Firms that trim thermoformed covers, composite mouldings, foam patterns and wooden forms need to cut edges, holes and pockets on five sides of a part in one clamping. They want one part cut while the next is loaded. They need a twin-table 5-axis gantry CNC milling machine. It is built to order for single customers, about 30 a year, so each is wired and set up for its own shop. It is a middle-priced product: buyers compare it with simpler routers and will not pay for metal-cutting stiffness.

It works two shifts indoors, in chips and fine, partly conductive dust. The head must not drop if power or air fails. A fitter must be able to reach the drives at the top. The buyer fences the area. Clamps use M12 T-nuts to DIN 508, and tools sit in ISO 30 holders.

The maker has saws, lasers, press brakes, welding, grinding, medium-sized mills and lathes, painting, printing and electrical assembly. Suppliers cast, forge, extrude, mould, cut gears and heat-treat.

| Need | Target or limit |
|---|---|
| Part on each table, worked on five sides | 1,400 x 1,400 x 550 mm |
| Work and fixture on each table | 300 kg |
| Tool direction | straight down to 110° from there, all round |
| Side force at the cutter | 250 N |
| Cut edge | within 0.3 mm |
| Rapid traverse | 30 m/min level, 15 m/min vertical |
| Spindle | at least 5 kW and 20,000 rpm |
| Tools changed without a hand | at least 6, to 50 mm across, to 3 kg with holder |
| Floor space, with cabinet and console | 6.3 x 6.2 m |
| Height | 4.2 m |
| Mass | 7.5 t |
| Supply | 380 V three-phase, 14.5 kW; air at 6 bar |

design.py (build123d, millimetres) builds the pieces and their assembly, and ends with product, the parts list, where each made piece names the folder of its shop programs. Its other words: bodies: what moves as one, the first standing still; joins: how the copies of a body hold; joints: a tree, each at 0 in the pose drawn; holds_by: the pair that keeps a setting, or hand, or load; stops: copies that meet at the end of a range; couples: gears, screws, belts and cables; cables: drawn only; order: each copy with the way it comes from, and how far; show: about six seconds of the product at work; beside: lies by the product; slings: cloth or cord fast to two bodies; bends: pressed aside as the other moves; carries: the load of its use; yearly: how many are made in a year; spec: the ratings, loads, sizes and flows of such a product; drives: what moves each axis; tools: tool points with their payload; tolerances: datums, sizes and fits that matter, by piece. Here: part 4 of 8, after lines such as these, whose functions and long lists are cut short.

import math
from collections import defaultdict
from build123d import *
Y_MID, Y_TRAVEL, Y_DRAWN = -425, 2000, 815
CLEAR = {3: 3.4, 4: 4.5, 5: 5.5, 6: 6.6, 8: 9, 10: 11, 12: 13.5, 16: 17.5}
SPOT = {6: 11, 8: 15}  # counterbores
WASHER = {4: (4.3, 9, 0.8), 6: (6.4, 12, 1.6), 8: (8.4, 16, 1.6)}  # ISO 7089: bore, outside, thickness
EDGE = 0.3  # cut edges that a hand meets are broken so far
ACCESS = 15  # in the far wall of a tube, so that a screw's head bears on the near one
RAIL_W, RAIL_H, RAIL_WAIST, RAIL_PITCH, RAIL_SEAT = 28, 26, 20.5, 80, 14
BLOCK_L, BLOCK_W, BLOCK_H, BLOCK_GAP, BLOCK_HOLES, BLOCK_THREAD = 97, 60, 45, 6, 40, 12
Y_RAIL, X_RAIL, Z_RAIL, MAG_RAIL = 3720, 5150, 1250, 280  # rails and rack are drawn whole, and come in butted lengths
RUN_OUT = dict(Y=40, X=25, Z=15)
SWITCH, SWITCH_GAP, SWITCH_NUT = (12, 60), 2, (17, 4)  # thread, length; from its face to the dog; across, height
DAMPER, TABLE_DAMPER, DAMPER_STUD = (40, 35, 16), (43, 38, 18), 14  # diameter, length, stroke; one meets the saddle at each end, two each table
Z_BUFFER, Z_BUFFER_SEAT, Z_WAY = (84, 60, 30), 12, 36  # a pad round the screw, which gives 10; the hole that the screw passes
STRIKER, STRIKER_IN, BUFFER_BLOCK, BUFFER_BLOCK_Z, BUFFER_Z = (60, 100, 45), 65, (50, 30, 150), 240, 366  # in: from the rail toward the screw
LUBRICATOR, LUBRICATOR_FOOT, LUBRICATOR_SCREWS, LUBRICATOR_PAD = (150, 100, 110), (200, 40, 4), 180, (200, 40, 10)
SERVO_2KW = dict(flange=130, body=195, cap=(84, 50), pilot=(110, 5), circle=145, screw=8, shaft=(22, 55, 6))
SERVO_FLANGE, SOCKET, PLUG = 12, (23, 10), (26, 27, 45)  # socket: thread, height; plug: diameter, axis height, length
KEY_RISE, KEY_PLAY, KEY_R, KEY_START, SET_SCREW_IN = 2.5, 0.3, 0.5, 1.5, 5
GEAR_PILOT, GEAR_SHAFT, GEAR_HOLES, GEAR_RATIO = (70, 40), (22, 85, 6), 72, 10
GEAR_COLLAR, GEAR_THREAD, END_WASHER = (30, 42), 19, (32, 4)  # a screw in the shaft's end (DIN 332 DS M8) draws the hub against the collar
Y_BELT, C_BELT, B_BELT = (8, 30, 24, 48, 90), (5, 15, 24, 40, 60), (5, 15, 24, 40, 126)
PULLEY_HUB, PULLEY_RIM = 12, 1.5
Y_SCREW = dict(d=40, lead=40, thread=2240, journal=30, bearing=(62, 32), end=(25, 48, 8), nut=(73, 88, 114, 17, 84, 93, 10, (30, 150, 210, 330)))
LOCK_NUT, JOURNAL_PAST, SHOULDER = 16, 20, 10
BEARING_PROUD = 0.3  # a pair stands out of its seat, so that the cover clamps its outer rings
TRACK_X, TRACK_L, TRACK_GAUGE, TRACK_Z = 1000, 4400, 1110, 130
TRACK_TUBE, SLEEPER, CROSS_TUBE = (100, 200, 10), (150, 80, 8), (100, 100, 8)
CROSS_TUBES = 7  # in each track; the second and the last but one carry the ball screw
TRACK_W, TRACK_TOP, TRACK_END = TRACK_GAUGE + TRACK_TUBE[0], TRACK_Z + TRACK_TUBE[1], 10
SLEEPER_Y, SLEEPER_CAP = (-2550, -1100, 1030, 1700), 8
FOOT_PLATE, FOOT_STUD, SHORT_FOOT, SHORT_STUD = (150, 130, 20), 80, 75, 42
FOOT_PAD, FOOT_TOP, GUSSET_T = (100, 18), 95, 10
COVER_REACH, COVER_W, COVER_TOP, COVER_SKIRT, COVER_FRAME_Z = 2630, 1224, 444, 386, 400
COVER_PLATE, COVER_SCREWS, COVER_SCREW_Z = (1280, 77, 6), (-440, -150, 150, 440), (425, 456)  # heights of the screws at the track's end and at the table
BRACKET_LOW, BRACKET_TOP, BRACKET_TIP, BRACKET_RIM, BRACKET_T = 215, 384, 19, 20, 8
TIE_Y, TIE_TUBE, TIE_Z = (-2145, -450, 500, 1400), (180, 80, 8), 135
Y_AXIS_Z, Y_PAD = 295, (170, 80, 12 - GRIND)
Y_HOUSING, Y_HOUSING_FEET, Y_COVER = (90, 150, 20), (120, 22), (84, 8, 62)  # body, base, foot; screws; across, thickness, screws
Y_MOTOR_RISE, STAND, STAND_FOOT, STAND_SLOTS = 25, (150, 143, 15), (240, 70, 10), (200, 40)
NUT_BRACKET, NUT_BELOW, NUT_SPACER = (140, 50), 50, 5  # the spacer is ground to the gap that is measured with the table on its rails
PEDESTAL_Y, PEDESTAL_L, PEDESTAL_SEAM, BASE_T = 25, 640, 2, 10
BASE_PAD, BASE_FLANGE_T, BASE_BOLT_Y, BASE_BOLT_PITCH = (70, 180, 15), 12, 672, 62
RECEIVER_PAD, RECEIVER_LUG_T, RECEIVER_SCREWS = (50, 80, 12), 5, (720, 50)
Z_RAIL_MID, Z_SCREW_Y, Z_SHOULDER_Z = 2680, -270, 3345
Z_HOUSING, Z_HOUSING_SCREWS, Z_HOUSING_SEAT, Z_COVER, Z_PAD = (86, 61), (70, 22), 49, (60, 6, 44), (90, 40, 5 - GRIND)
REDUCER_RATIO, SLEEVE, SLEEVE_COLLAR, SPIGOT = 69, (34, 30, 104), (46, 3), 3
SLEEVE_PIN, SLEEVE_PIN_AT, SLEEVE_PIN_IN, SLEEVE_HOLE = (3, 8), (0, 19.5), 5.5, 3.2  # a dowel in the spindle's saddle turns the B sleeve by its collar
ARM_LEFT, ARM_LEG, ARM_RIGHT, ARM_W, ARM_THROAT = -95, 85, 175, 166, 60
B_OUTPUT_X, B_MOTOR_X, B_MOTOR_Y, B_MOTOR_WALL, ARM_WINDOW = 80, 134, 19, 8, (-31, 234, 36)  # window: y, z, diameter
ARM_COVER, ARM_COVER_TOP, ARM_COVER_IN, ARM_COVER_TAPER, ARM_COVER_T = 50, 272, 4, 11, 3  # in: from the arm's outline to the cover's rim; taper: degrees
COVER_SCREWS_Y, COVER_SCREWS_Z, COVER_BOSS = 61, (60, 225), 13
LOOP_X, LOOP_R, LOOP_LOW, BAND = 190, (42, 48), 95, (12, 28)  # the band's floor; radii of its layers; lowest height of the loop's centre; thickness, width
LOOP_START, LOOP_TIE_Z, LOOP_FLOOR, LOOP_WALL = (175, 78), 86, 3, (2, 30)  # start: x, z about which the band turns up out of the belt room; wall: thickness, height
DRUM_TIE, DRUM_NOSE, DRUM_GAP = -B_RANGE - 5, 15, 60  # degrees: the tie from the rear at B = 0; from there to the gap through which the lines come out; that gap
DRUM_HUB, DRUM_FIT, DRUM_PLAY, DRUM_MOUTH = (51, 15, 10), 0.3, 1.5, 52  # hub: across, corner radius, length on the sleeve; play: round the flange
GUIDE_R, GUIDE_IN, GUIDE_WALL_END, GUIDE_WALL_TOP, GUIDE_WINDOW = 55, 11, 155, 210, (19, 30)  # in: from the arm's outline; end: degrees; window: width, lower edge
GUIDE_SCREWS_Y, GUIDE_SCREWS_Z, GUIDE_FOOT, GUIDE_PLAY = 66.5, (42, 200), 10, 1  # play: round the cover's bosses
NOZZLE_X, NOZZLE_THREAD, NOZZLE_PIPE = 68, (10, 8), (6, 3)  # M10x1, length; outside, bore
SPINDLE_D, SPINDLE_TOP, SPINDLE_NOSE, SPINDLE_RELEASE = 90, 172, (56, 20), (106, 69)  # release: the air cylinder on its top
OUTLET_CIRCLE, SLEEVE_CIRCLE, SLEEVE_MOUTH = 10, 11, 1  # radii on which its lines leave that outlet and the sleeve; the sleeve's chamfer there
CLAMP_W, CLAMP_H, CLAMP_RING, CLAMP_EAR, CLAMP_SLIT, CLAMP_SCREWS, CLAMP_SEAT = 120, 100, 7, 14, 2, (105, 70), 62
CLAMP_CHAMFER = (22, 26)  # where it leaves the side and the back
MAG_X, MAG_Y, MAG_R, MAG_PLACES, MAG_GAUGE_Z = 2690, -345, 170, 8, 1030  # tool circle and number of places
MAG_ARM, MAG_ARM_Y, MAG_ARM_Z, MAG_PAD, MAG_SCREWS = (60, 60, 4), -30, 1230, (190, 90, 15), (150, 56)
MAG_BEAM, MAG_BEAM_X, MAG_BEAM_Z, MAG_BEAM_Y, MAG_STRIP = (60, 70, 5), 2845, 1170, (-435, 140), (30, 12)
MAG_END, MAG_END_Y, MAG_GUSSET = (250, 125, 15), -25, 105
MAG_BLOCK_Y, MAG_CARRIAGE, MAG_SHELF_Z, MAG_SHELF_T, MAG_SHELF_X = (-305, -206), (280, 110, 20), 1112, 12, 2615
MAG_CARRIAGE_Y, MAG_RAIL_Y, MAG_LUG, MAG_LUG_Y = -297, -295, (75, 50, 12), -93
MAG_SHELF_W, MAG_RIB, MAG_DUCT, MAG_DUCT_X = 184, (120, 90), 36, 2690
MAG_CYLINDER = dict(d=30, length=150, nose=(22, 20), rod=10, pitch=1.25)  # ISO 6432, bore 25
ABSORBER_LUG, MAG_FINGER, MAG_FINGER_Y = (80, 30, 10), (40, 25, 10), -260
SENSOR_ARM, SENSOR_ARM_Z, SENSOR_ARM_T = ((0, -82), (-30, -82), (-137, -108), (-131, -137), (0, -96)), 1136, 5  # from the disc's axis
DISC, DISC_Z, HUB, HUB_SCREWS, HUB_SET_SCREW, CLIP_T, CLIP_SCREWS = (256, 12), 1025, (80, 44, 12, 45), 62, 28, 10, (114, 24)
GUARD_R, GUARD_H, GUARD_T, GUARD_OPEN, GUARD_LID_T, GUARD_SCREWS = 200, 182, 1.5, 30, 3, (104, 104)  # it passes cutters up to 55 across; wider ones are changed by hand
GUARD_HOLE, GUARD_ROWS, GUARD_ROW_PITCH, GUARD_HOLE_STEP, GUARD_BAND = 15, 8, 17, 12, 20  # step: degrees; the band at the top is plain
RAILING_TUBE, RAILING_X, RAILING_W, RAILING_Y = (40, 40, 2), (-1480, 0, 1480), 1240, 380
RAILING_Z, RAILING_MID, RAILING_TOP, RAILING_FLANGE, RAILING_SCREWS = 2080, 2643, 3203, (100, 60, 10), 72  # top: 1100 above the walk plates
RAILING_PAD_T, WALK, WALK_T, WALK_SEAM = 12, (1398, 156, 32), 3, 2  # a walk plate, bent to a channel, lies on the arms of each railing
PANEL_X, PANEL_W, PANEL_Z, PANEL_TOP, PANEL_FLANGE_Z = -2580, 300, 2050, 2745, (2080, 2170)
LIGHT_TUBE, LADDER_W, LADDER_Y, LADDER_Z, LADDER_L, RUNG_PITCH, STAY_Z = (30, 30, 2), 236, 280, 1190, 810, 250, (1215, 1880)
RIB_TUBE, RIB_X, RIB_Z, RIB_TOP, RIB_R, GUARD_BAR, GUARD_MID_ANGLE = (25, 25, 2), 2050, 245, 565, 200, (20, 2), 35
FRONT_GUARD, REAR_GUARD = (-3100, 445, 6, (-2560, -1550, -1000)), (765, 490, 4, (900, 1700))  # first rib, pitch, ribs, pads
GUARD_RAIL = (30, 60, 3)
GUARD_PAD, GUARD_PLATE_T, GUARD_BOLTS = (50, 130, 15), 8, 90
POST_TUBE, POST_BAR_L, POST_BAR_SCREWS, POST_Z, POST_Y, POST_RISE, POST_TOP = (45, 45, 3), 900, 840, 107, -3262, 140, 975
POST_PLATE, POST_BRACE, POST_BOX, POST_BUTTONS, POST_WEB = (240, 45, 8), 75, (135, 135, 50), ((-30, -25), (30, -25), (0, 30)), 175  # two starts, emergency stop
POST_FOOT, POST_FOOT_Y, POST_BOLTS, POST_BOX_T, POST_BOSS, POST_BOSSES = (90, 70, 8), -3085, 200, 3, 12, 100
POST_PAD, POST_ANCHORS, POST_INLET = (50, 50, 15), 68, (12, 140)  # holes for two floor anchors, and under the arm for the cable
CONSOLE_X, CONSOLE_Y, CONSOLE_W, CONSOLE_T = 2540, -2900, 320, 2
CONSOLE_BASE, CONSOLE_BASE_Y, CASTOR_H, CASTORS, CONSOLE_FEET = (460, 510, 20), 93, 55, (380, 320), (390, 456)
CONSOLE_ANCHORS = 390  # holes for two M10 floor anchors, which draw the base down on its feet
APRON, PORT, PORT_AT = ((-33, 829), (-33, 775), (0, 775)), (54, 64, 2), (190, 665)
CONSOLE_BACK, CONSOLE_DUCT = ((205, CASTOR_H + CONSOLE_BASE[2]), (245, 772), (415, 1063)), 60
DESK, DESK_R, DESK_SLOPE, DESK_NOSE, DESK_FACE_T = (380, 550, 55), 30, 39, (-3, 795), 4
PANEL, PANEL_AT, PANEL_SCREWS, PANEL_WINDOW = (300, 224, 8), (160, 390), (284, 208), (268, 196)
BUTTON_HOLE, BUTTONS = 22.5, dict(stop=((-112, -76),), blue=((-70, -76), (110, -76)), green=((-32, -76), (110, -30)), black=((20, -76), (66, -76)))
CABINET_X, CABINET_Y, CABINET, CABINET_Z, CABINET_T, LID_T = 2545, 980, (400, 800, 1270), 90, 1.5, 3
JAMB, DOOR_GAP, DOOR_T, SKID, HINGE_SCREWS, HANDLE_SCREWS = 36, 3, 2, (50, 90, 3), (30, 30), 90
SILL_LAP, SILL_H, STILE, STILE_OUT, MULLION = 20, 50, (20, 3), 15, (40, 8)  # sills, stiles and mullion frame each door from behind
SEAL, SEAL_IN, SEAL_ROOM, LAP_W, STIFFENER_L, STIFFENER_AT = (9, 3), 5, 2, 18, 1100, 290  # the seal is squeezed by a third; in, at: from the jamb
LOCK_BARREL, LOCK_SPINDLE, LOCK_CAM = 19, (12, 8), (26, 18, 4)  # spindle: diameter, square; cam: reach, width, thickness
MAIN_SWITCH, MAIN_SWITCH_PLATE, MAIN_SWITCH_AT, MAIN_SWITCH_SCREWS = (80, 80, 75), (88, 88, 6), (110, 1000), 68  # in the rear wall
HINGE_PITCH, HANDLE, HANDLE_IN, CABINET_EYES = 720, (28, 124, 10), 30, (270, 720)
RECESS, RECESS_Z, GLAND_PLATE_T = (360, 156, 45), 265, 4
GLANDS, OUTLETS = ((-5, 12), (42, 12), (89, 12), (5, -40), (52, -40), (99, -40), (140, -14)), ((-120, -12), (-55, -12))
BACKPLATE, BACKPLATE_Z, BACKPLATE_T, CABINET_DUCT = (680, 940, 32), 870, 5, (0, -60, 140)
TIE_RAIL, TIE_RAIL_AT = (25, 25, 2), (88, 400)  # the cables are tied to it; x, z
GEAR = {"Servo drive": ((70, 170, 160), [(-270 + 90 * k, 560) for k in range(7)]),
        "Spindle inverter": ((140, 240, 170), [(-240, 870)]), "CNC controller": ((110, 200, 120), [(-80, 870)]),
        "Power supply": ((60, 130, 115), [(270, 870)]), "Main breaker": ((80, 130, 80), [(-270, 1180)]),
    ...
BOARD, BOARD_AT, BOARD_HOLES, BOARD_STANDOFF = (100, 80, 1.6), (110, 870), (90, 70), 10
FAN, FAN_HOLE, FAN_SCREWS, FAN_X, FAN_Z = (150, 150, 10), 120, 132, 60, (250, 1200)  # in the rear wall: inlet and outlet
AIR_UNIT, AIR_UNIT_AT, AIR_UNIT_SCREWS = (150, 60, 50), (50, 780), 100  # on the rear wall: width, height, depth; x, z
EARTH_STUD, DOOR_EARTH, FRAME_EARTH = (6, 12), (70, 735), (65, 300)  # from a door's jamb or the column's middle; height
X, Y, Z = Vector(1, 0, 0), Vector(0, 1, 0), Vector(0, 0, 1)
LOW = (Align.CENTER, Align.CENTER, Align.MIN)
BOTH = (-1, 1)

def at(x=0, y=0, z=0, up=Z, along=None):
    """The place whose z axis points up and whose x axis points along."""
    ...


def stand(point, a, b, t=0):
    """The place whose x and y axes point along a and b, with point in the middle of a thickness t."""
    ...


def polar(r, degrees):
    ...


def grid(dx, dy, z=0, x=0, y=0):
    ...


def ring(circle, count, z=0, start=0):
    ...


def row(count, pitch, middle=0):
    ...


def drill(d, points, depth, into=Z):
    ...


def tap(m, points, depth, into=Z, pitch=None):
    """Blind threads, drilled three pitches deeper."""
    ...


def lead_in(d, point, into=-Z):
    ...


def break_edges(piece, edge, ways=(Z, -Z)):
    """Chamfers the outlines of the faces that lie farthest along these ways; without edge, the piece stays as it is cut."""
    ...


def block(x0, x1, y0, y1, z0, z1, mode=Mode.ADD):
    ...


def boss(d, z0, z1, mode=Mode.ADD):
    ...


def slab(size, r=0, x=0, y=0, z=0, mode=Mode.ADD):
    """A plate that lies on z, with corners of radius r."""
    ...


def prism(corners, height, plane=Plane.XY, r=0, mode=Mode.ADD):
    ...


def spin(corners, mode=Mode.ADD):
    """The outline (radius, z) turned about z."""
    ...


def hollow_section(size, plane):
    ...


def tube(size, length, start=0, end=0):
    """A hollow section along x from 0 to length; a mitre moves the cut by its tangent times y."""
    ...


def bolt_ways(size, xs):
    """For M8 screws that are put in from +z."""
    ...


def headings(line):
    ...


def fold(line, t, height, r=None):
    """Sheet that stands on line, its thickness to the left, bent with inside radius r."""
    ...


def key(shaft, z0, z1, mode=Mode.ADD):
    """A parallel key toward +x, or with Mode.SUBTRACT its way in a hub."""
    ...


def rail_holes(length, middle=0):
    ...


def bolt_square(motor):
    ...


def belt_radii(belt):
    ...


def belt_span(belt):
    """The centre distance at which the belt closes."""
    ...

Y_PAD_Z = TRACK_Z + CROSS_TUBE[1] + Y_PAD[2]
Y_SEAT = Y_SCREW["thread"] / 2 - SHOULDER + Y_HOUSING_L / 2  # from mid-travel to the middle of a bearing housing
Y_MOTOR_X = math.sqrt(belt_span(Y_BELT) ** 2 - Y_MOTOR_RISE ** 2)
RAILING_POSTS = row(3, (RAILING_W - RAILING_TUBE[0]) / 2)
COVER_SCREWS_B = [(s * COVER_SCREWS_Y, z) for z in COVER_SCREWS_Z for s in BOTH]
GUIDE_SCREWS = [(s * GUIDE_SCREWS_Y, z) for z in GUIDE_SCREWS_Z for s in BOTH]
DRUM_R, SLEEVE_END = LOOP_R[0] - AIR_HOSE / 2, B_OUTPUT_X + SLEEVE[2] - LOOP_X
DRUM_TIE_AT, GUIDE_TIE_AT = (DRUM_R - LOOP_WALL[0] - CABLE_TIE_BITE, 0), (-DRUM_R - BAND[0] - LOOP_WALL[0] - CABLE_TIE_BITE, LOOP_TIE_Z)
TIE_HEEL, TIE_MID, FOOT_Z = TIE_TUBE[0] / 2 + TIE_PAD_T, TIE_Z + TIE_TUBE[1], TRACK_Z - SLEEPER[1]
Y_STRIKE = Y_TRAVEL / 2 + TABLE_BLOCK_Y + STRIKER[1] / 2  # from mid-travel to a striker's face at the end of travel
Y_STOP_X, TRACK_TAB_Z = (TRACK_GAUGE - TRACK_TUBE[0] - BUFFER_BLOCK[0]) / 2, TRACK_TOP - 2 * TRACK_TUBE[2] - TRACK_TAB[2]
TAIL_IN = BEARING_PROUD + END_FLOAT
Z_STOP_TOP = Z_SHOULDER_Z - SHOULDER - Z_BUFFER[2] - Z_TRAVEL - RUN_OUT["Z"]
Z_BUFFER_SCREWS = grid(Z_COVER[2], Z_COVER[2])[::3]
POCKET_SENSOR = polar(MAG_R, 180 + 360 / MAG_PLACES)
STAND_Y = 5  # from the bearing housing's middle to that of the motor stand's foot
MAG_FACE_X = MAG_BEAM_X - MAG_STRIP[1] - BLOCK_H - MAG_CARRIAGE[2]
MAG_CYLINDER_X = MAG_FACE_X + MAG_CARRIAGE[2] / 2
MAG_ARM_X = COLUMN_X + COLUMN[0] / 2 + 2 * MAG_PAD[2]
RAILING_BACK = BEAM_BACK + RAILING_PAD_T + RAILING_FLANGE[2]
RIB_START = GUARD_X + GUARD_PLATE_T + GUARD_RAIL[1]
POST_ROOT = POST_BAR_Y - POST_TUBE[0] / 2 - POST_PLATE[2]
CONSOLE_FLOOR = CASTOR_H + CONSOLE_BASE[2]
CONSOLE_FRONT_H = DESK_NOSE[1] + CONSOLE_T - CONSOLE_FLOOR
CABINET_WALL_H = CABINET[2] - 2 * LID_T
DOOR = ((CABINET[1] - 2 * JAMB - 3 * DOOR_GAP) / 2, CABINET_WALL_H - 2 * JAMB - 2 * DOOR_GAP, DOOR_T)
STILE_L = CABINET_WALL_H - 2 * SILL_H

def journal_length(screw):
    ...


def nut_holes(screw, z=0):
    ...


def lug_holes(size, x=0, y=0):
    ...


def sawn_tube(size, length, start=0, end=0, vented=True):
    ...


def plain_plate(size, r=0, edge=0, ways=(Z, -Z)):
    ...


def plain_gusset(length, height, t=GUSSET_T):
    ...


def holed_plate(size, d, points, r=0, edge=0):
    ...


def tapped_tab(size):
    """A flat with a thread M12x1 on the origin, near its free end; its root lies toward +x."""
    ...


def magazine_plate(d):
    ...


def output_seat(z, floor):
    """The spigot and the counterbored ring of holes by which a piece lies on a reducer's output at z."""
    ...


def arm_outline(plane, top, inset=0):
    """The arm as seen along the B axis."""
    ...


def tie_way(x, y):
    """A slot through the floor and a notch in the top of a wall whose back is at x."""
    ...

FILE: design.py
def make_cable_drum():
    """About the B axis; the band lies on z = 0, and is tied at +x."""
    (t, height), (across, r, seat) = LOOP_WALL, DRUM_HUB
    foot, bore, neck = SLEEVE_END - seat, SLEEVE[0] + DRUM_FIT, SLEEVE[1] / 2 + SLEEVE_MOUTH
    with BuildPart() as piece:
        boss(2 * DRUM_R, 0, height)
        boss(2 * (DRUM_R - t), 0, height, Mode.SUBTRACT)
        prism([(0, 0), polar(2 * DRUM_R, -DRUM_NOSE - DRUM_GAP), polar(2 * DRUM_R, -DRUM_NOSE)], height, mode=Mode.SUBTRACT)
        fillet([edge for face in piece.faces().filter_by(Axis.Z, reverse=True).filter_by(GeomType.PLANE) for edge in face.edges().filter_by(Axis.Z)], 0.4 * t)
        boss(2 * (GUIDE_R - DRUM_PLAY), -LOOP_FLOOR, 0)
        slab((across, across, -foot), r, z=foot)
        spin([(0, foot), (bore / 2, foot), (bore / 2, SLEEVE_END), (neck, SLEEVE_END), (neck + t, SLEEVE_END + t), (DRUM_MOUTH / 2, 0), (0, 0)], Mode.SUBTRACT)
        lead_in(bore, (0, 0, foot), Z)
        for way in (X, Y):
            drill(2.5, [(0, 0, foot + seat / 2)], across, way)
        tie_way(*DRUM_TIE_AT)
    return piece.part


def make_loop_guide():
    """x and y are the arm's y and z. The band lies on z = 0, clear of the belt; its fixed leg stands at -x."""
    (t, height), rise, leg = LOOP_WALL, LOOP_X - ARM_RIGHT, -DRUM_R - BAND[0]
    with BuildPart() as piece:
        boss(2 * (GUIDE_R + t), 0, height)
        prism([(0, 0), (ARM_W, 0), (0, ARM_W), polar(ARM_W, GUIDE_WALL_END)], height, mode=Mode.SUBTRACT)
        extrude(arm_outline(Plane.XY, ARM_COVER_TOP - GUIDE_IN, GUIDE_IN), amount=-LOOP_FLOOR)
        block(GUIDE_R, GUIDE_R + t, 0, GUIDE_WALL_TOP, 0, height)
        block(leg - t, leg, LOOP_START[1], GUIDE_WALL_TOP, 0, height)
        with Locations(*lifted(GUIDE_SCREWS, -rise)):
            Cylinder(GUIDE_FOOT / 2, rise, align=LOW)
        drill(CLEAR[3], lifted(GUIDE_SCREWS, -rise), rise)
        boss(2 * GUIDE_R, -LOOP_FLOOR, height, Mode.SUBTRACT)
        block(-GUIDE_R, GUIDE_WINDOW[0] - GUIDE_R, GUIDE_WINDOW[1], LOOP_START[1], -LOOP_FLOOR, 0, Mode.SUBTRACT)  # the band comes up here
        for x, y in COVER_SCREWS_B:
            slab((3 * COVER_BOSS + 2 * GUIDE_PLAY, COVER_BOSS + 2 * GUIDE_PLAY, LOOP_FLOOR + height), 0, x + math.copysign(COVER_BOSS, x), y, -LOOP_FLOOR, Mode.SUBTRACT)
        tie_way(*GUIDE_TIE_AT)
    return piece.part


def clamp_screws(z):
    return grid(*CLAMP_SCREWS, z)


def make_spindle_saddle():
    """z runs from the tool's axis to the B reducer, y along the tool."""
    with BuildPart() as piece:
        slab((CLAMP_W, CLAMP_H, B_OUTPUT_X + SPIGOT - CLAMP_SLIT / 2), z=CLAMP_SLIT / 2)
        drill(SPINDLE_D, [(0, -CLAMP_H / 2, 0)], CLAMP_H, Y)
        output_seat(B_OUTPUT_X, CLAMP_SEAT)
        tap(6, clamp_screws(CLAMP_SLIT / 2), 16)
        drill(SLEEVE_PIN[0], [(*SLEEVE_PIN_AT, B_OUTPUT_X)], SLEEVE_PIN_IN + 2, -Z)
        drill(NOZZLE_THREAD[0], [(0, -CLAMP_H / 2, NOZZLE_X)], NOZZLE_THREAD[1] + 3, Y)
        drill(NOZZLE_THREAD[0] - 1, [(0, -CLAMP_H / 2, NOZZLE_X)], CLAMP_H / 2, Y)  # the way of the nozzle's hose
    return piece.part


def make_spindle_cap():
    """In the saddle's coordinates."""
    half = [(CLAMP_W / 2, -CLAMP_SLIT / 2), (CLAMP_W / 2, -CLAMP_CHAMFER[0]), (CLAMP_CHAMFER[1], -SPINDLE_D / 2 - CLAMP_RING)]
    with BuildPart() as piece:
        prism(half + [(-x, z) for x, z in half[::-1]], CLAMP_H, Plane.XZ.offset(-CLAMP_H / 2))
        drill(SPINDLE_D, [(0, -CLAMP_H / 2, 0)], CLAMP_H, Y)
        drill(CLEAR[6], clamp_screws(0), CLAMP_EAR, -Z)
        drill(SPOT[6], clamp_screws(-CLAMP_EAR), SPINDLE_D, -Z)
    return piece.part


# Magazine
def make_magazine_flange():
    return magazine_plate(CLEAR[10])


def make_magazine_arm():
    with BuildPart() as piece:
        tube(MAG_ARM, MAG_BEAM_X - MAG_END[2] - MAG_ARM_X)
        drill(MAG_DUCT, [(MAG_DUCT_X - MAG_ARM_X, -MAG_ARM[0] / 2, 0)], MAG_ARM[2], Y)
    return piece.part


def make_magazine_end():
    return plain_plate(MAG_END, 4)


def make_magazine_gusset():
    return plain_gusset(MAG_GUSSET, MAG_GUSSET - 10)


def make_magazine_beam():
    return sawn_tube(MAG_BEAM, MAG_BEAM_Y[1] - MAG_BEAM_Y[0], vented=False)


def make_magazine_strip():
    return holed_plate((MAG_RAIL, *MAG_STRIP), 8, [(x, 0) for x in rail_holes(MAG_RAIL)])


def make_magazine_beam_cap():
    return plain_plate(MAG_BEAM, 2 * MAG_BEAM[2])


def make_cylinder_lug():
    return holed_plate(MAG_LUG, MAG_CYLINDER["nose"][0], [(MAG_CYLINDER_X - MAG_BEAM_X + MAG_END[2] + MAG_LUG[0] / 2, 0)])


def make_absorber_lug():
    return tapped_tab(ABSORBER_LUG)


def make_carriage_finger():
    return plain_plate(MAG_FINGER)


def make_sensor_arm():
    with BuildPart() as piece:
        prism(SENSOR_ARM, SENSOR_ARM_T, r=2)
        drill(SWITCH[0], [(*POCKET_SENSOR, 0)], SENSOR_ARM_T)
    return piece.part


def make_magazine_carriage():
    """x runs to the rear, y up from the rail's middle, z toward the rail."""
    length, height, t = MAG_CARRIAGE
    with BuildPart() as piece:
        slab(MAG_CARRIAGE, y=MAG_SHELF_Z + MAG_SHELF_T + height / 2 - MAG_BEAM_Z)
        drill(CLEAR[8], [p for y in MAG_BLOCK_Y for p in grid(BLOCK_HOLES, BLOCK_HOLES, x=y - MAG_CARRIAGE_Y)], t)
        tap(MAG_CYLINDER["rod"], [(length / 2, 0, t / 2)], 18, -X, MAG_CYLINDER["pitch"])
    return piece.part


def make_magazine_shelf():
    left, right = MAG_SHELF_X - MAG_X, MAG_FACE_X + MAG_CARRIAGE[2] - MAG_X
    with BuildPart() as piece:
        slab((right - left, MAG_SHELF_W, MAG_SHELF_T), 4, x=(left + right) / 2)
        boss(GEAR_PILOT[0], 0, MAG_SHELF_T, Mode.SUBTRACT)
        lead_in(GEAR_PILOT[0], (0, 0, MAG_SHELF_T))
        drill(CLEAR[8], grid(GEAR_HOLES, GEAR_HOLES), MAG_SHELF_T)
        drill(5, grid(*GUARD_SCREWS), MAG_SHELF_T)
    return piece.part


def make_magazine_rib():
    return plain_gusset(*MAG_RIB)


def make_disc_hub():
    flange, body, t, height = HUB
    with BuildPart() as piece:
        spin([(GEAR_SHAFT[0] / 2, 0), (flange / 2, 0), (flange / 2, t), (body / 2, t), (body / 2, height), (GEAR_SHAFT[0] / 2, height)])
        key(GEAR_SHAFT, 0, height, Mode.SUBTRACT)
        drill(6, ring(HUB_SCREWS, 4, 0, 45), t)
        drill(6, [(0, 0, HUB_SET_SCREW)], body, X)
    return piece.part


def make_tool_disc():
    with BuildPart() as piece:
        boss(DISC[0], 0, DISC[1])
        drill(CLEAR[6], ring(HUB_SCREWS, 4, 0, 45), DISC[1])
        boss(END_WASHER[0] + 2, 0, DISC[1], Mode.SUBTRACT)
        with PolarLocations(CLIP_SCREWS[0], MAG_PLACES), GridLocations(1, CLIP_SCREWS[1], 1, 2):
            Cylinder(3, DISC[1], align=LOW, mode=Mode.SUBTRACT)
    return piece.part


def guard_holes():
    """(degrees from +x, height), in staggered rows."""
    count = int((360 - 2 * GUARD_OPEN) / GUARD_HOLE_STEP) - 1
    return [(a, z) for k, z in enumerate(row(GUARD_ROWS, GUARD_ROW_PITCH, (GUARD_H - GUARD_BAND) / 2)) for a in row(count - k % 2, GUARD_HOLE_STEP)]


def make_magazine_guard(edge=EDGE):
    with BuildPart() as piece:
        with Locations(Rot(0, 0, GUARD_OPEN - 180)):
            Cylinder(GUARD_R, GUARD_H, 360 - 2 * GUARD_OPEN, align=None)
        boss(2 * (GUARD_R - GUARD_T), 0, GUARD_H, Mode.SUBTRACT)
        break_edges(piece, edge)
        with Locations(*[at(*polar(GUARD_R, a), z, Vector(*polar(1, a)), Z) for a, z in guard_holes()]):
            Cylinder(GUARD_HOLE / 2, 4 * GUARD_T, mode=Mode.SUBTRACT)
    return piece.part


def make_magazine_lid():
    mouth = GUARD_R * math.sin(math.radians(GUARD_OPEN))
    with BuildPart() as piece:
        boss(2 * GUARD_R, 0, GUARD_LID_T)
        slab((GUARD_R, 2 * mouth, GUARD_LID_T), 30, x=MAG_SHELF_X - MAG_X - 20 - GUARD_R / 2, mode=Mode.SUBTRACT)  # the spindle's way in
        boss(120, 0, GUARD_LID_T, Mode.SUBTRACT)
        drill(CLEAR[5], grid(*GUARD_SCREWS), GUARD_LID_T)
        drill(SWITCH[0] + 6, [(*POCKET_SENSOR, 0)], GUARD_LID_T)
    return piece.part

# Railings, ladder, side guards and button post
def make_railing_flange():
    return holed_plate(RAILING_FLANGE, CLEAR[8], [(x, 0) for x in row(2, RAILING_SCREWS)], 4)


def make_railing_arm():
    return sawn_tube(RAILING_TUBE, RAILING_Y - RAILING_TUBE[0] / 2 - RAILING_BACK)


def make_railing_end_post():
    return sawn_tube(RAILING_TUBE, RAILING_TOP - RAILING_Z, 0, -45, False)


def make_railing_middle_post():
    return sawn_tube(RAILING_TUBE, RAILING_TOP - RAILING_Z - RAILING_TUBE[0] / 2, vented=False)


def make_hand_rail():
    return sawn_tube(RAILING_TUBE, RAILING_W - RAILING_TUBE[0], 45, -45, False)


def make_knee_rail():
    return sawn_tube(RAILING_TUBE, RAILING_POSTS[2] - RAILING_TUBE[0])


def make_walk_plate(edge=EDGE):
    length, width, rim = WALK
    with BuildPart() as piece:
        fold([(-width / 2, rim), (-width / 2, 0), (width / 2, 0), (width / 2, rim)], WALK_T, length)
        break_edges(piece, edge, [Y])
    return piece.part


def make_receiver_pad():
    return holed_plate(RECEIVER_PAD, 8, [(0, y) for y in row(2, RECEIVER_SCREWS[1])])


def make_panel_upright():
    return sawn_tube(LIGHT_TUBE, PANEL_TOP - PANEL_Z - LIGHT_TUBE[0], 45, -45, False)


def make_panel_crossbar():
    return sawn_tube(LIGHT_TUBE, PANEL_W - LIGHT_TUBE[0], 45, -45)


def make_panel_sheet():
    return plain_plate((PANEL_W - 2 * LIGHT_TUBE[0], PANEL_TOP - PANEL_Z - 2 * LIGHT_TUBE[0], LIGHT_TUBE[2]))


def make_ladder_stile():
    with BuildPart() as piece:
        tube(LIGHT_TUBE, LADDER_L)
        bolt_ways(LIGHT_TUBE, [z - LADDER_Z for z in STAY_Z])
    return piece.part


def make_ladder_rung():
    return sawn_tube(LIGHT_TUBE, LADDER_W - 2 * LIGHT_TUBE[0])


def make_guard_rib():
    """It starts along x and turns up along y."""
    run, rise = RIB_X - RIB_START, RIB_TOP - RIB_Z
    with BuildPart() as piece:
        with BuildLine() as path:
            FilletPolyline((0, 0), (run, 0), (run, rise), radius=RIB_R)
        sweep(hollow_section(RIB_TUBE, Plane.YZ), path.line)
    return piece.part


def guard_length(guard):
    return (guard[2] - 1) * guard[1] + GUARD_RAIL[0]


def make_front_guard_rail():
    return sawn_tube(GUARD_RAIL, guard_length(FRONT_GUARD), vented=False)


def make_rear_guard_rail():
    return sawn_tube(GUARD_RAIL, guard_length(REAR_GUARD), vented=False)


def make_guard_plate():
    return holed_plate((*GUARD_PAD[:2], GUARD_PLATE_T), CLEAR[8], [(0, y) for y in row(2, GUARD_BOLTS)], 4)


def guard_bar(guard):
    with BuildPart() as piece:
        boss(GUARD_BAR[0], 0, guard[1] - RIB_TUBE[0])
        boss(GUARD_BAR[0] - 2 * GUARD_BAR[1], 0, guard[1], Mode.SUBTRACT)
    return piece.part


def make_front_guard_bar():
    return guard_bar(FRONT_GUARD)


def make_rear_guard_bar():
    return guard_bar(REAR_GUARD)


def make_post_bar():
    with BuildPart() as piece:
        tube(POST_TUBE, POST_BAR_L)
        bolt_ways(POST_TUBE, row(2, POST_BAR_SCREWS, POST_BAR_L / 2))
        drill(CLEAR[8], [(x, 0, POST_TUBE[1] / 2) for x in row(2, POST_BOLTS, POST_BAR_L / 2)], POST_TUBE[2], -Z)
        drill(ACCESS, [(x, 0, -POST_TUBE[1] / 2) for x in row(2, POST_BOLTS, POST_BAR_L / 2)], POST_TUBE[2])
    return piece.part


def make_post_plate():
    return holed_plate(POST_PLATE, 8, [(x, 0) for x in row(2, POST_BOLTS)], 3)


def make_post_arm():
    with BuildPart() as piece:
        tube(POST_TUBE, POST_ROOT - POST_Y - POST_RISE, 0, -22.5)
        drill(POST_INLET[0], [(POST_INLET[1], -POST_TUBE[0] / 2, 0)], POST_TUBE[2], Y)
    return piece.part


def make_post_knee():
    return sawn_tube(POST_TUBE, POST_RISE * math.sqrt(2), 22.5, -22.5, False)


def make_post_upright():
    return sawn_tube(POST_TUBE, POST_TOP - POST_BOX[2] - POST_Z - POST_RISE, 22.5, 0, False)


def make_post_brace():
    return sawn_tube(LIGHT_TUBE, POST_BRACE * math.sqrt(2), 45, -45, False)


def make_post_web():
    """It fills the inside of the knee; x runs to the rear and y up from the corner of arm and upright."""
    knee = POST_RISE - POST_TUBE[0] / 2 * (2 - math.sqrt(2))
    reach = knee + POST_WEB
    with BuildPart() as piece:
        with BuildSketch():
            with BuildLine():
                Polyline((10, reach), (0, reach), (0, knee), (knee, 0), (reach, 0), (reach, 10))
                RadiusArc((reach, 10), (10, reach), reach + 10)
            make_face()
        extrude(amount=6)
    return piece.part


def make_post_leg():
    return sawn_tube(POST_TUBE, POST_Z - POST_TUBE[0] / 2 - POST_FOOT[2])


def make_post_foot():
    return holed_plate(POST_FOOT, CLEAR[8], [(x, 0) for x in row(2, POST_ANCHORS)], 6)


BOX_RING = (*POST_BOX[:2], POST_BOX_T)
BOX_INSIDE = POST_BOX[2] - 2 * POST_BOX_T


def make_box_floor():
    with BuildPart() as piece:
        slab(BOX_RING, 2 * POST_BOX_T)
        boss(30, 0, POST_BOX_T, Mode.SUBTRACT)
        drill(CLEAR[5], [(x, 30, 0) for x in row(2, POST_BOSSES)], POST_BOX_T)
    return piece.part


def make_box_ring():
    return sawn_tube(BOX_RING, BOX_INSIDE, vented=False)


def make_box_top():
    return holed_plate(BOX_RING, BUTTON_HOLE, POST_BUTTONS, 2 * POST_BOX_T)


def make_box_boss():
    with BuildPart() as piece:
        block(0, BOX_INSIDE, -POST_BOSS / 2, POST_BOSS / 2, -POST_BOSS / 2, POST_BOSS / 2)
        tap(5, [(0, 0, 0)], 12, X)
    return piece.part


# Console; side views have y from the front wall and the height from the floor
def under_desk(y):
    return y, DESK_NOSE[1] + (y - DESK_NOSE[0]) * math.tan(math.radians(DESK_SLOPE))


def make_console_base(edge=EDGE):
    with BuildPart() as piece:
        slab(CONSOLE_BASE, 45)
        break_edges(piece, edge)
        boss(CONSOLE_DUCT, 0, CONSOLE_BASE[2], Mode.SUBTRACT)
        drill(10, grid(*CASTORS), CONSOLE_BASE[2])
        drill(10, grid(*CONSOLE_FEET), CONSOLE_BASE[2])
        drill(CLEAR[10], [(x, 0, 0) for x in row(2, CONSOLE_ANCHORS)], CONSOLE_BASE[2])
    return piece.part


def console_side(port, edge):
    with BuildPart() as piece:
        prism([(0, CONSOLE_FLOOR), *CONSOLE_BACK, under_desk(CONSOLE_BACK[2][0]), under_desk(0)], CONSOLE_T)
        break_edges(piece, edge, [Z if port else -Z])
        if port:
            drill(BUTTON_HOLE, [(*PORT_AT, 0)], CONSOLE_T)
    return piece.part


def make_console_side(edge=EDGE):
    return console_side(False, edge)


def make_console_port_side(edge=EDGE):
    return console_side(True, edge)


def make_desk_apron():
    with BuildPart() as piece:
        fold(APRON, CONSOLE_T, CONSOLE_W)
    return piece.part


def make_console_front():
    return plain_plate((CONSOLE_W - 2 * CONSOLE_T, CONSOLE_FRONT_H, CONSOLE_T))


def make_console_back():
    foot = Vector(*CONSOLE_BACK[0]) + headings(CONSOLE_BACK)[0] * 0.5
    top = under_desk(CONSOLE_BACK[2][0])
    with BuildPart() as piece:
        fold([(foot.X, foot.Y), *CONSOLE_BACK[1:], (top[0], top[1] - CONSOLE_T)], CONSOLE_T, CONSOLE_W - 2 * CONSOLE_T)
    return piece.part


def make_desk_back(edge=EDGE):
    with BuildPart() as piece:
        slab((*DESK[:2], CONSOLE_T), DESK_R)
        break_edges(piece, edge, [-Z])
        slab((CONSOLE_W - 40, DESK[1] - 100, CONSOLE_T), 20, mode=Mode.SUBTRACT)
    return piece.part


def make_desk_rim():
    w, half = DESK[0] / 2, DESK[1] / 2
    with BuildPart() as piece:
        fold([(-w, 0), (-w, -half), (w, -half), (w, 0)], CONSOLE_T, DESK[2] - CONSOLE_T - DESK_FACE_T, DESK_R - CONSOLE_T)
    return piece.part


def make_desk_face(edge=EDGE):
    with BuildPart() as piece:
        slab((*DESK[:2], DESK_FACE_T), DESK_R)
        break_edges(piece, edge, [Z])
        for y in PANEL_AT:
            slab((*PANEL_WINDOW, DESK_FACE_T), 2, y=y - DESK[1] / 2, mode=Mode.SUBTRACT)
            drill(4, grid(*PANEL_SCREWS, y=y - DESK[1] / 2), DESK_FACE_T)
    return piece.part


# Cabinet
def make_cabinet_shell():
    w, half = CABINET[0] / 2, CABINET[1] / 2
    with BuildPart() as piece:
        fold([(w, half - JAMB), (w, half), (-w, half), (-w, -half), (w, -half), (w, JAMB - half)], CABINET_T, CABINET_WALL_H)
        with BuildSketch(Plane.XZ.offset(half - CABINET_T)):
            with Locations((0, RECESS_Z - CABINET_Z - LID_T)):
                Rectangle(RECESS[0] - 4 * CABINET_T, RECESS[1] - 4 * CABINET_T)
        extrude(amount=CABINET_T, mode=Mode.SUBTRACT)
        with BuildSketch(Plane.XZ.offset(-half)):
            with Locations(*[(FAN_X, z - CABINET_Z - LID_T) for z in FAN_Z]):
                RectangleRounded(FAN_HOLE, FAN_HOLE, 3)
                with GridLocations(FAN_SCREWS, FAN_SCREWS, 2, 2):
                    Circle(CLEAR[4] / 2)
            with Locations((MAIN_SWITCH_AT[0], MAIN_SWITCH_AT[1] - CABINET_Z - LID_T)):
                Circle(6)
                with GridLocations(MAIN_SWITCH_SCREWS, MAIN_SWITCH_SCREWS, 2, 2):
                    Circle(CLEAR[4] / 2)
            with Locations(*[(x, AIR_UNIT_AT[1] - CABINET_Z - LID_T) for x in row(2, AIR_UNIT_SCREWS, AIR_UNIT_AT[0])]):
                Circle(CLEAR[5] / 2)
        extrude(amount=CABINET_T, mode=Mode.SUBTRACT)
    return piece.part


def make_cabinet_floor(edge=EDGE):
    return holed_plate((*CABINET[:2], LID_T), CABINET_DUCT[2], [CABINET_DUCT], 2 * CABINET_T, edge)


def make_cabinet_roof(edge=EDGE):
    return holed_plate((*CABINET[:2], LID_T), CLEAR[12], grid(*CABINET_EYES), 2 * CABINET_T, edge)


def make_cabinet_sill():
    return plain_plate((CABINET[1] - 2 * (JAMB - SILL_LAP), SILL_H, LID_T))


def make_cabinet_stile():
    return plain_plate((STILE[0], STILE_L, STILE[1]))


def make_cabinet_mullion():
    return plain_plate((MULLION[0], STILE_L, MULLION[1]))


def make_lap_strip():
    """On the plain door; the locking door shuts over it."""
    return plain_plate((LAP_W, DOOR[1], SEAL_ROOM))


def make_door_stiffener():
    return sawn_tube(TIE_RAIL, STIFFENER_L, vented=False)


def make_cable_tie_rail():
    return sawn_tube(TIE_RAIL, CABINET[1] - 2 * CABINET_T)


def make_cabinet_skid():
    return sawn_tube(SKID, CABINET[0], vented=False)


def make_recess_wall():
    w, h = RECESS[0] / 2, RECESS[1] / 2
    with BuildPart() as piece:
        fold([(-w, h - LID_T), (-w, -h), (w, -h)], LID_T, RECESS[2])
    return piece.part


def make_gland_plate():
    return holed_plate((*RECESS[:2], GLAND_PLATE_T), 20, GLANDS + OUTLETS, 3)


def gear_screws():
    return [hole for size, places in GEAR.values() for place in places for hole in lug_holes(size, *place)]


def make_back_plate():
    """Its face looks to -y; x is the cabinet's y."""
    (width, height, depth), foot = BACKPLATE, BACKPLATE_Z - BACKPLATE[1] / 2
    with BuildPart() as piece:
        fold([(-width / 2, depth), (-width / 2, 0), (width / 2, 0), (width / 2, depth)], BACKPLATE_T, height)
        drill(5, [(y, 0, z - foot) for y, z, _ in gear_screws()], BACKPLATE_T, Y)
        drill(3, [(y, 0, z - foot) for y, z, _ in grid(*BOARD_HOLES, 0, *BOARD_AT)], BACKPLATE_T, Y)
    return piece.part


def door(handle, edge):
    """The hinges lie at -x."""
    with BuildPart() as piece:
        slab(DOOR, 2)
        break_edges(piece, edge)
        drill(CLEAR[4], [(HINGE_SCREWS[0] - DOOR_GAP - DOOR[0] / 2, y, 0) for hinge in row(2, HINGE_PITCH) for y in row(2, HINGE_SCREWS[1], hinge)], DOOR_T)
        if handle:
            drill(CLEAR[4], [(DOOR[0] / 2 - HANDLE_IN, y, 0) for y in row(2, HANDLE_SCREWS)], DOOR_T)
            drill(LOCK_BARREL + 1, [(DOOR[0] / 2 - HANDLE_IN, 0, 0)], DOOR_T)
        else:
            drill(CLEAR[6], [(DOOR_EARTH[0] - DOOR_GAP - DOOR[0] / 2, DOOR_EARTH[1] - CABINET_Z - CABINET[2] / 2, 0)], DOOR_T)
    return piece.part


def make_plain_door(edge=EDGE):
    return door(False, edge)


def make_locking_door(edge=EDGE):
    return door(True, edge)


def make_relay_board():
    return holed_plate(BOARD, 3.2, grid(*BOARD_HOLES))


# ---------------------------------------------------------------- places and order of assembly
PLACES, BODIES, JOINS, COUPLES, MOTORS, SLINGS = defaultdict(list), defaultdict(list, frame=[]), [], [], {}, []
FLIP = Rot(180, 0, 0)


def turned(place, way=Z):
    return (place * Pos(way)).position - place.position


def numbers(vector):
    return [round(v, 4) + 0 for v in vector]


class Unit:
    """Pieces that go together in the order in which they are put. Places and ways are in the unit's own coordinates;
    a piece comes along its own z axis unless a way is given."""

    def __init__(self, name, origin=Location(), body="frame"):
        self.name, self.origin, self.body, self.steps = name, origin, body, []

    def part(self, name, body=None):
        """A group that is built aside, in the same coordinates."""
        return Unit(f"{self.name}, {name}", self.origin, body or self.body)

    def seen_from(self, origin):
        """The same list of steps, in other coordinates."""
        unit = Unit(self.name, origin, self.body)
        unit.steps = self.steps
        return unit

    def copy(self, name, place, body=None):
        PLACES[name].append(self.origin * place)
        BODIES[body or self.body].append(f"{name}-{len(PLACES[name])}")
        return BODIES[body or self.body][-1]

    def step(self, copies, way, travel):
        self.steps.append({"put": copies})
        if sum("put" in step for step in self.steps) > 1:
            moves = {"path": [numbers(turned(self.origin, move)) for move in way]} if isinstance(way, list) else {"from": numbers(turned(self.origin, way)), "travel": travel}
            self.steps[-1].update(moves)
        return copies

    def put(self, name, *places, way=None, travel=300, body=None):
        return self.step([self.copy(name, place, body) for place in places], way or turned(places[0]), travel)

    def join(self, kind, name, place, *others, **words):
        copy, = self.put(name, place, **words)
        JOINS.extend([copy, other, kind] for other in others)
        return copy

    def weld(self, name, place, *others, **words):
        """MAG fillet and butt welds; TIG on sheet of 2 mm and less; studs by the stud gun."""
        return self.join("weld", name, place, *others, **words)

    def tie(self, place, wall, body=None):
        copy = self.copy("Cable tie", place, body)
        self.steps.append({"put": [copy], "in_place": "tied"})
        JOINS.append([copy, wall, "tie"])

    def screw(self, name, face, points, body=None, travel=60, aside=None):
        """The heads bear on the points; the shanks point into the face. Where room is short, they come from aside first."""
        return self.put(name, *[face * Pos(*p) for p in points], way=aside and [turned(face) * travel, *aside], body=body, travel=travel)

    def washers(self, m, face, points, **words):
        """Returns the points on which the screws' heads then bear."""
        self.screw(f"Washer M{m}", face, points, **words)
        return [(x, y, z + WASHER[m][2]) for x, y, z in points]

    def bought(self, way, *parts, travel=300):
        """The parts (name, place, body) of one bought unit."""
        return self.step([self.copy(*part) for part in parts], way, travel)

    def add(self, group, way, travel=500):
        self.steps.append({"group": group.name, "steps": group.steps})
        self.step(["@" + group.name], way, travel)


def lifted(points, z):
    return [(p[0], p[1], z) for p in points]


def fit_rail(unit, name, length, seat):
    unit.put(name, seat)
    unit.screw("Screw M8x25", seat, [(x, 0, RAIL_SEAT) for x in rail_holes(length)])


def fit_blocks(unit, seat, length, places, body, end=1):
    """They slide on from one end of the rail."""
    for x in sorted(places, reverse=end < 0):
        unit.put("Guide block", seat * Pos(x, 0, 0), way=[turned(seat, X) * (end * (length / 2 + BLOCK_L / 2 + 2) - x), turned(seat) * 100], body=body)


def fit_switch(unit, name, face, nut, **words):
    """A switch or shock absorber is screwed in until its face is in place, and locked by a nut that lies so far behind the face."""
    copy, = unit.put(name, face, travel=nut + 5, **words)
    unit.put("Switch nut", face * Pos(0, 0, nut), travel=SWITCH[1] - nut + 5, **words)
    return copy


def dowels(unit, size, face, points, sunk, *pieces, body=None):
    """Driven in from the side that face looks to, until their ends lie so far under it."""
    for pin in unit.put("Dowel {}x{}".format(*size), *[face * Pos(x, y, -sunk) for x, y, _ in points], travel=sunk + 10, body=body):
        JOINS.extend([pin, piece, "press"] for piece in pieces)


def last(name):
    return f"{name}-{len(PLACES[name])}"


def fit_lubricator(unit, place):
    unit.put("Lubricator", place, travel=150)
    unit.screw("Screw M6x12", place, [(x, 0, LUBRICATOR_FOOT[2]) for x in row(2, LUBRICATOR_SCREWS)])


def end_screw(unit, face, body):
    """It draws a hub, whose end is face, against the collar of a gearhead's shaft."""
    unit.put("End washer", face, travel=60, body=body)
    unit.screw("Button screw M8x20", face, [(0, 0, END_WASHER[1])], body)


def earth(unit, place, wall):
    unit.weld("Earth stud", place, wall, travel=40)
    unit.put("Ring terminal", place * Pos(0, 0, 1), travel=30)
    unit.put("Nut M6", place * Pos(0, 0, 2), travel=30)


def fit_foot(unit, kind, place, *walls):
    """A tapped plate with two gussets on a wall; place is at the wall, on the plate's underside."""
    plate = unit.weld(f"{kind} foot", place, *walls, way=turned(place, X))
    for s in BOTH:
        unit.weld(f"{kind} foot gusset", place * stand((0, s * (FOOT_PLATE[1] - 3 * GUSSET_T) / 2, FOOT_PLATE[2]), X, Z, GUSSET_T), plate, walls[0], way=turned(place, X))
    return place * Pos(FOOT_STUD if kind == "Track" else SHORT_STUD, 0, 0)


def level(unit, studs):
    unit.put("Levelling foot", *[stud * Pos(0, 0, -FOOT_Z) for stud in studs], way=-Z, travel=100)
    unit.put("Thin nut M20", *[stud * Pos(0, 0, FOOT_PLATE[2]) for stud in studs], travel=25)


def screw_set(unit, axis, screw, frame, turn, nut_z, nut_body, screw_body):
    """A ball screw with its nut bracket; the bearing pair at the drive's end takes the thrust, and the one at the tail floats."""
    (cover, m), spun, nut = (Y_COVER, 6) if axis == "Y" else (Z_COVER, 5), frame * Rot(0, 0, turn), frame * Pos(0, 0, nut_z)
    group = unit.part("ball screw")
    spindle, ball_nut = group.bought(Z, (f"{axis} ball screw", spun, screw_body), (f"{axis} ball nut", nut, nut_body))
    group.put(f"{axis} nut bracket", nut, way=-turned(frame), travel=screw["thread"] + nut_z + 150, body=nut_body)
    group.screw("Screw M10x35" if axis == "Y" else "Screw M8x25", nut, nut_holes(screw, screw["nut"][3]), nut_body)
    housings = [frame * Pos(0, 0, -SHOULDER), frame * Pos(0, 0, SHOULDER - screw["thread"]) * Rot(0, 180, 0)]
    if axis == "Z":
        group.put("Z stop", frame * Pos(0, 0, Z_STOP_TOP - Z_SHOULDER_Z), travel=screw["thread"], body=nut_body)
    for tail, place in enumerate(housings):
        seat, top = place * Pos(0, 0, SHOULDER - TAIL_IN * tail), place * Pos(0, 0, SHOULDER + screw["bearing"][1] - BEARING_PROUD * tail)
        name = f"{axis} tail housing" if tail else f"{axis} housing"
        if axis == "Z":
            support = group.part(name)
            support.put(name, place)
            support.put("Z buffer", place * FLIP)
            support.screw("Screw M5x20", place * FLIP, [(x, -y, Z_BUFFER_SEAT) for x, y, _ in Z_BUFFER_SCREWS])
            group.add(support, turned(place), 300)
        else:
            group.put(name, place)
        group.bought(turned(place), (f"{axis} bearing outer", seat), (f"{axis} bearing inner", seat, screw_body))
        group.put(f"{axis} bearing cover", top)
        group.screw("Screw M6x20" if axis == "Y" else "Screw M5x16", top, grid(cover[2], cover[2], cover[1]))
        group.put(f"{axis} lock nut", seat * Pos(0, 0, screw["bearing"][1]), body=screw_body)
    group.join("press", f"{axis} key", spun, spindle, way=turned(spun, X), travel=20, body=screw_body)
    COUPLES.append({"follows": screw_body, "drive": screw_body.split()[0], "ratio": (-360 if axis == "Y" else 360) / screw["lead"], "between": [spindle, ball_nut], "unit": True})
    return group, housings


def pulley_places(belt, frame):
    """The large and the small pulley, turned so that their grooves take the belt's teeth."""
    (small, large), span, pitch = belt_radii(belt), belt_span(belt), belt[0]
    lean = math.asin((large - small) / span)
    run, top = span * math.cos(lean), 270 - math.degrees(lean)
    return frame * Rot(0, 0, top + 180 / belt[3]), frame * Pos(span, 0, 0) * Rot(0, 0, top - math.degrees(((math.ceil(run / pitch) + 0.5) * pitch - run) / small))


def set_screw(unit, hub, shaft, z, body):
    """It bears on the key."""
    unit.put("Set screw", hub * at(shaft[0] / 2 + KEY_RISE + 6, 0, z, X), travel=25, body=body)


def servo(unit, axis, name, face, rotor, way):
    case, shaft = unit.bought(way, (f"{name} case", face), (f"{name} rotor", rotor, f"{axis} rotor"))
    MOTORS[axis] = dict(by=[case, shaft], at=unit.origin * face)
    return shaft


def belt_motor(unit, axis, name, motor, belt, face, pulley):
    """A servo with its pulley, which passes through the pilot bore."""
    group = unit.part(f"{axis} motor")
    servo(group, axis, name, face, pulley * Pos(0, 0, -(pulley.position - face.position).length), Z)
    small, = group.put(f"{name} pulley", pulley, body=f"{axis} rotor")
    set_screw(group, pulley, motor["shaft"], SET_SCREW_IN - belt[1] / 2 - 1 - PULLEY_HUB, f"{axis} rotor")
    return group, small


def servo_screws(unit, motor, face, name):
    unit.screw(name, face * FLIP, grid(bolt_square(motor), bolt_square(motor), SERVO_FLANGE))


def plug(unit, axis, motor, face, toward):
    place = face * at(0, motor["flange"] / 2, 30 - motor["body"], Y, toward)
    unit.put("Motor plug", place, travel=25)
    MOTORS[axis]["plug"] = unit.origin * place * at(PLUG[2], 0, PLUG[1], X)


def geared_motor(unit, axis, name, size, motor, face, turn, body):
    """A planetary gearhead whose output face lies on face, with its servo; returns the place of the output."""
    group, back = unit.part(f"{axis} drive"), face * Pos(0, 0, -size[1])
    _, output, sun = group.bought(Z, (f"{name} gearhead case", face), (f"{name} gearhead output", face * Rot(0, 0, turn), body), (f"{name} gearhead sun", back, f"{axis} rotor"))
    servo(group, axis, "Axis motor" if name == "X" else "Magazine motor", back, back, -turned(face))
    servo_screws(group, motor, back, "Screw M8x25")
    plug(group, axis, motor, back, Z)
    COUPLES.append({"follows": f"{axis} rotor", "drive": body, "ratio": GEAR_RATIO, "between": [sun, output], "unit": True})
    return group, face * Rot(0, 0, turn)


def track_frame(unit, s):
    """The weldment of one track; s is the side of the machine on which it stands."""
    y0, mid_z, side_x = Y_MID - TRACK_L / 2, TRACK_Z + TRACK_TUBE[1] / 2, TRACK_W / 2
    sleepers, tubes, studs = [], {}, []
    for y in SLEEPER_Y:
        sleepers.append(unit.weld("Sleeper", at(-side_x, y, TRACK_Z - SLEEPER[1] / 2), *tubes.values(), way=-Z))
        tubes = tubes or {side: unit.weld("Track tube", at(side * TRACK_GAUGE / 2, y0 + TRACK_END, mid_z, Z, Y), sleepers[0]) for side in BOTH}
    cross = [unit.weld("Cross tube", at(TRACK_TUBE[0] - side_x, y, TRACK_Z + CROSS_TUBE[1] / 2), *tubes.values()) for y in row(CROSS_TUBES, 2 * Y_SEAT / (CROSS_TUBES - 3), Y_MID)]
    unit.weld("Bearing pad", Pos(0, Y_MID - Y_SEAT, Y_PAD_Z - Y_PAD[2]), cross[1])
    unit.weld("Drive pad", Pos(0, Y_MID + Y_SEAT, Y_PAD_Z - Y_PAD[2]), cross[-2])
    for end in BOTH:
        y = Y_MID + end * TRACK_L / 2
        plate = unit.weld("Track end", at(0, y - end * TRACK_END, mid_z, end * Y), *tubes.values())
        brackets = [unit.weld("Cover bracket", stand((side * (side_x - 1.5 * BRACKET_T), y, BRACKET_LOW), end * Y, Z, BRACKET_T), plate, way=end * Y) for side in BOTH]
        unit.weld("Cover plate", stand((0, Y_MID + end * (COVER_REACH + COVER_PLATE[2] / 2), COVER_TOP - COVER_PLATE[1] / 2), X, Z, COVER_PLATE[2]), *brackets, way=end * Y)
    for side in BOTH:
        unit.weld("Track strip", at(side * TRACK_GAUGE / 2, Y_MID, TRACK_TOP, Z, Y), tubes[side])
        for end in BOTH:
            x, y = side * Y_STOP_X, Y_MID + end * (Y_STRIKE + RUN_OUT["Y"] + TABLE_DAMPER[1] + BUFFER_BLOCK[1] / 2)
            unit.weld("Buffer block", at(x, y, BUFFER_BLOCK_Z, Z, -end * X), tubes[side], way=-side * X)
            if side > 0:
                unit.weld("Track switch tab", Pos(x, Y_MID + end * (Y_STRIKE + SWITCH[0] / 2), TRACK_TAB_Z), tubes[side], way=-X)
        for y, sleeper in zip(SLEEPER_Y, sleepers):
            cap = unit.weld("Sleeper cap", at(side * side_x, y, TRACK_Z - SLEEPER[1] / 2, side * X), sleeper)
            studs.append(fit_foot(unit, "Track", at(side * (side_x + SLEEPER_CAP), y, FOOT_Z, Z, side * X), cap))
    for y in TIE_Y:
        for end in BOTH:
            unit.weld("Tie pad", at(-s * side_x, y + end * TIE_HEEL, TIE_MID, -s * X, end * Y), tubes[-s])
    for y in row(2, 2 * BASE_BOLT_Y, PEDESTAL_Y):
        unit.weld("Base pad", at(s * side_x, y, mid_z, s * X), tubes[s])
    for y in FRONT_GUARD[3] + REAR_GUARD[3]:
        unit.weld("Guard pad", at(s * side_x, y, RIB_Z, s * X), tubes[s])
    unit.weld("Post pad", at(s * (POST_BAR_SCREWS / 2 - TRACK_X), y0, POST_Z, -Y), sleepers[0])
    level(unit, studs)


def y_drive(unit, axis, table_y):
    screw_body, shoulder, reach = f"{axis} screw", Y_MID + Y_SCREW["thread"] / 2, Y_BELT[1] / 2 + 1 + PULLEY_HUB
    belt = at(0, shoulder + journal_length(Y_SCREW) + reach, Y_AXIS_Z, Y, Vector(Y_MOTOR_X, 0, Y_MOTOR_RISE).normalized())
    large, small = pulley_places(Y_BELT, belt)
    frame = at(0, shoulder, Y_AXIS_Z, Y, -X)
    turn = math.degrees(math.atan2(turned(large, X).Z, -turned(large, X).X))
    group, housings = screw_set(unit, "Y", Y_SCREW, frame, turn, table_y + NUT_BRACKET[1] / 2 - shoulder, f"{axis} table", screw_body)
    unit.add(group, Z)
    for y in row(2, 2 * Y_SEAT, Y_MID):
        unit.screw("Screw M10x30", Pos(0, y, Y_PAD_Z), grid(*Y_HOUSING_FEET, Y_HOUSING[2]), travel=100)
    foot = Pos(Y_MOTOR_X, Y_MID + Y_SEAT + STAND_Y, Y_PAD_Z)
    face = at(Y_MOTOR_X, foot.position.Y + STAND_FOOT[1] / 2 - STAND[2], Y_AXIS_Z + Y_MOTOR_RISE, Y, -X)
    stand_ = unit.part("motor stand")
    stand_.weld("Motor stand", face, stand_.weld("Motor stand foot", foot), way=Z)
    unit.add(stand_, Z)
    slots = Pos(round(Y_MOTOR_X), foot.position.Y, Y_PAD_Z)
    unit.screw("Screw M8x20", slots, unit.washers(8, slots, grid(*STAND_SLOTS, STAND_FOOT[2])))
    face *= Rot(0, 0, 90)
    motor, pulley = belt_motor(unit, axis, "Axis motor", SERVO_2KW, Y_BELT, face, small)
    unit.add(motor, [-Y * 80, Z * 300])
    servo_screws(unit, SERVO_2KW, face, "Screw M8x25")
    plug(unit, axis, SERVO_2KW, face, -Z)
    loop, = unit.put("Y belt", belt, travel=60)
    wheel, = unit.put("Y screw pulley", large, travel=70, body=screw_body)
    set_screw(unit, large, Y_SCREW["end"], SET_SCREW_IN - reach, screw_body)
    COUPLES.append({"follows": f"{axis} rotor", "drive": screw_body, "between": [pulley, wheel], "belt": loop})
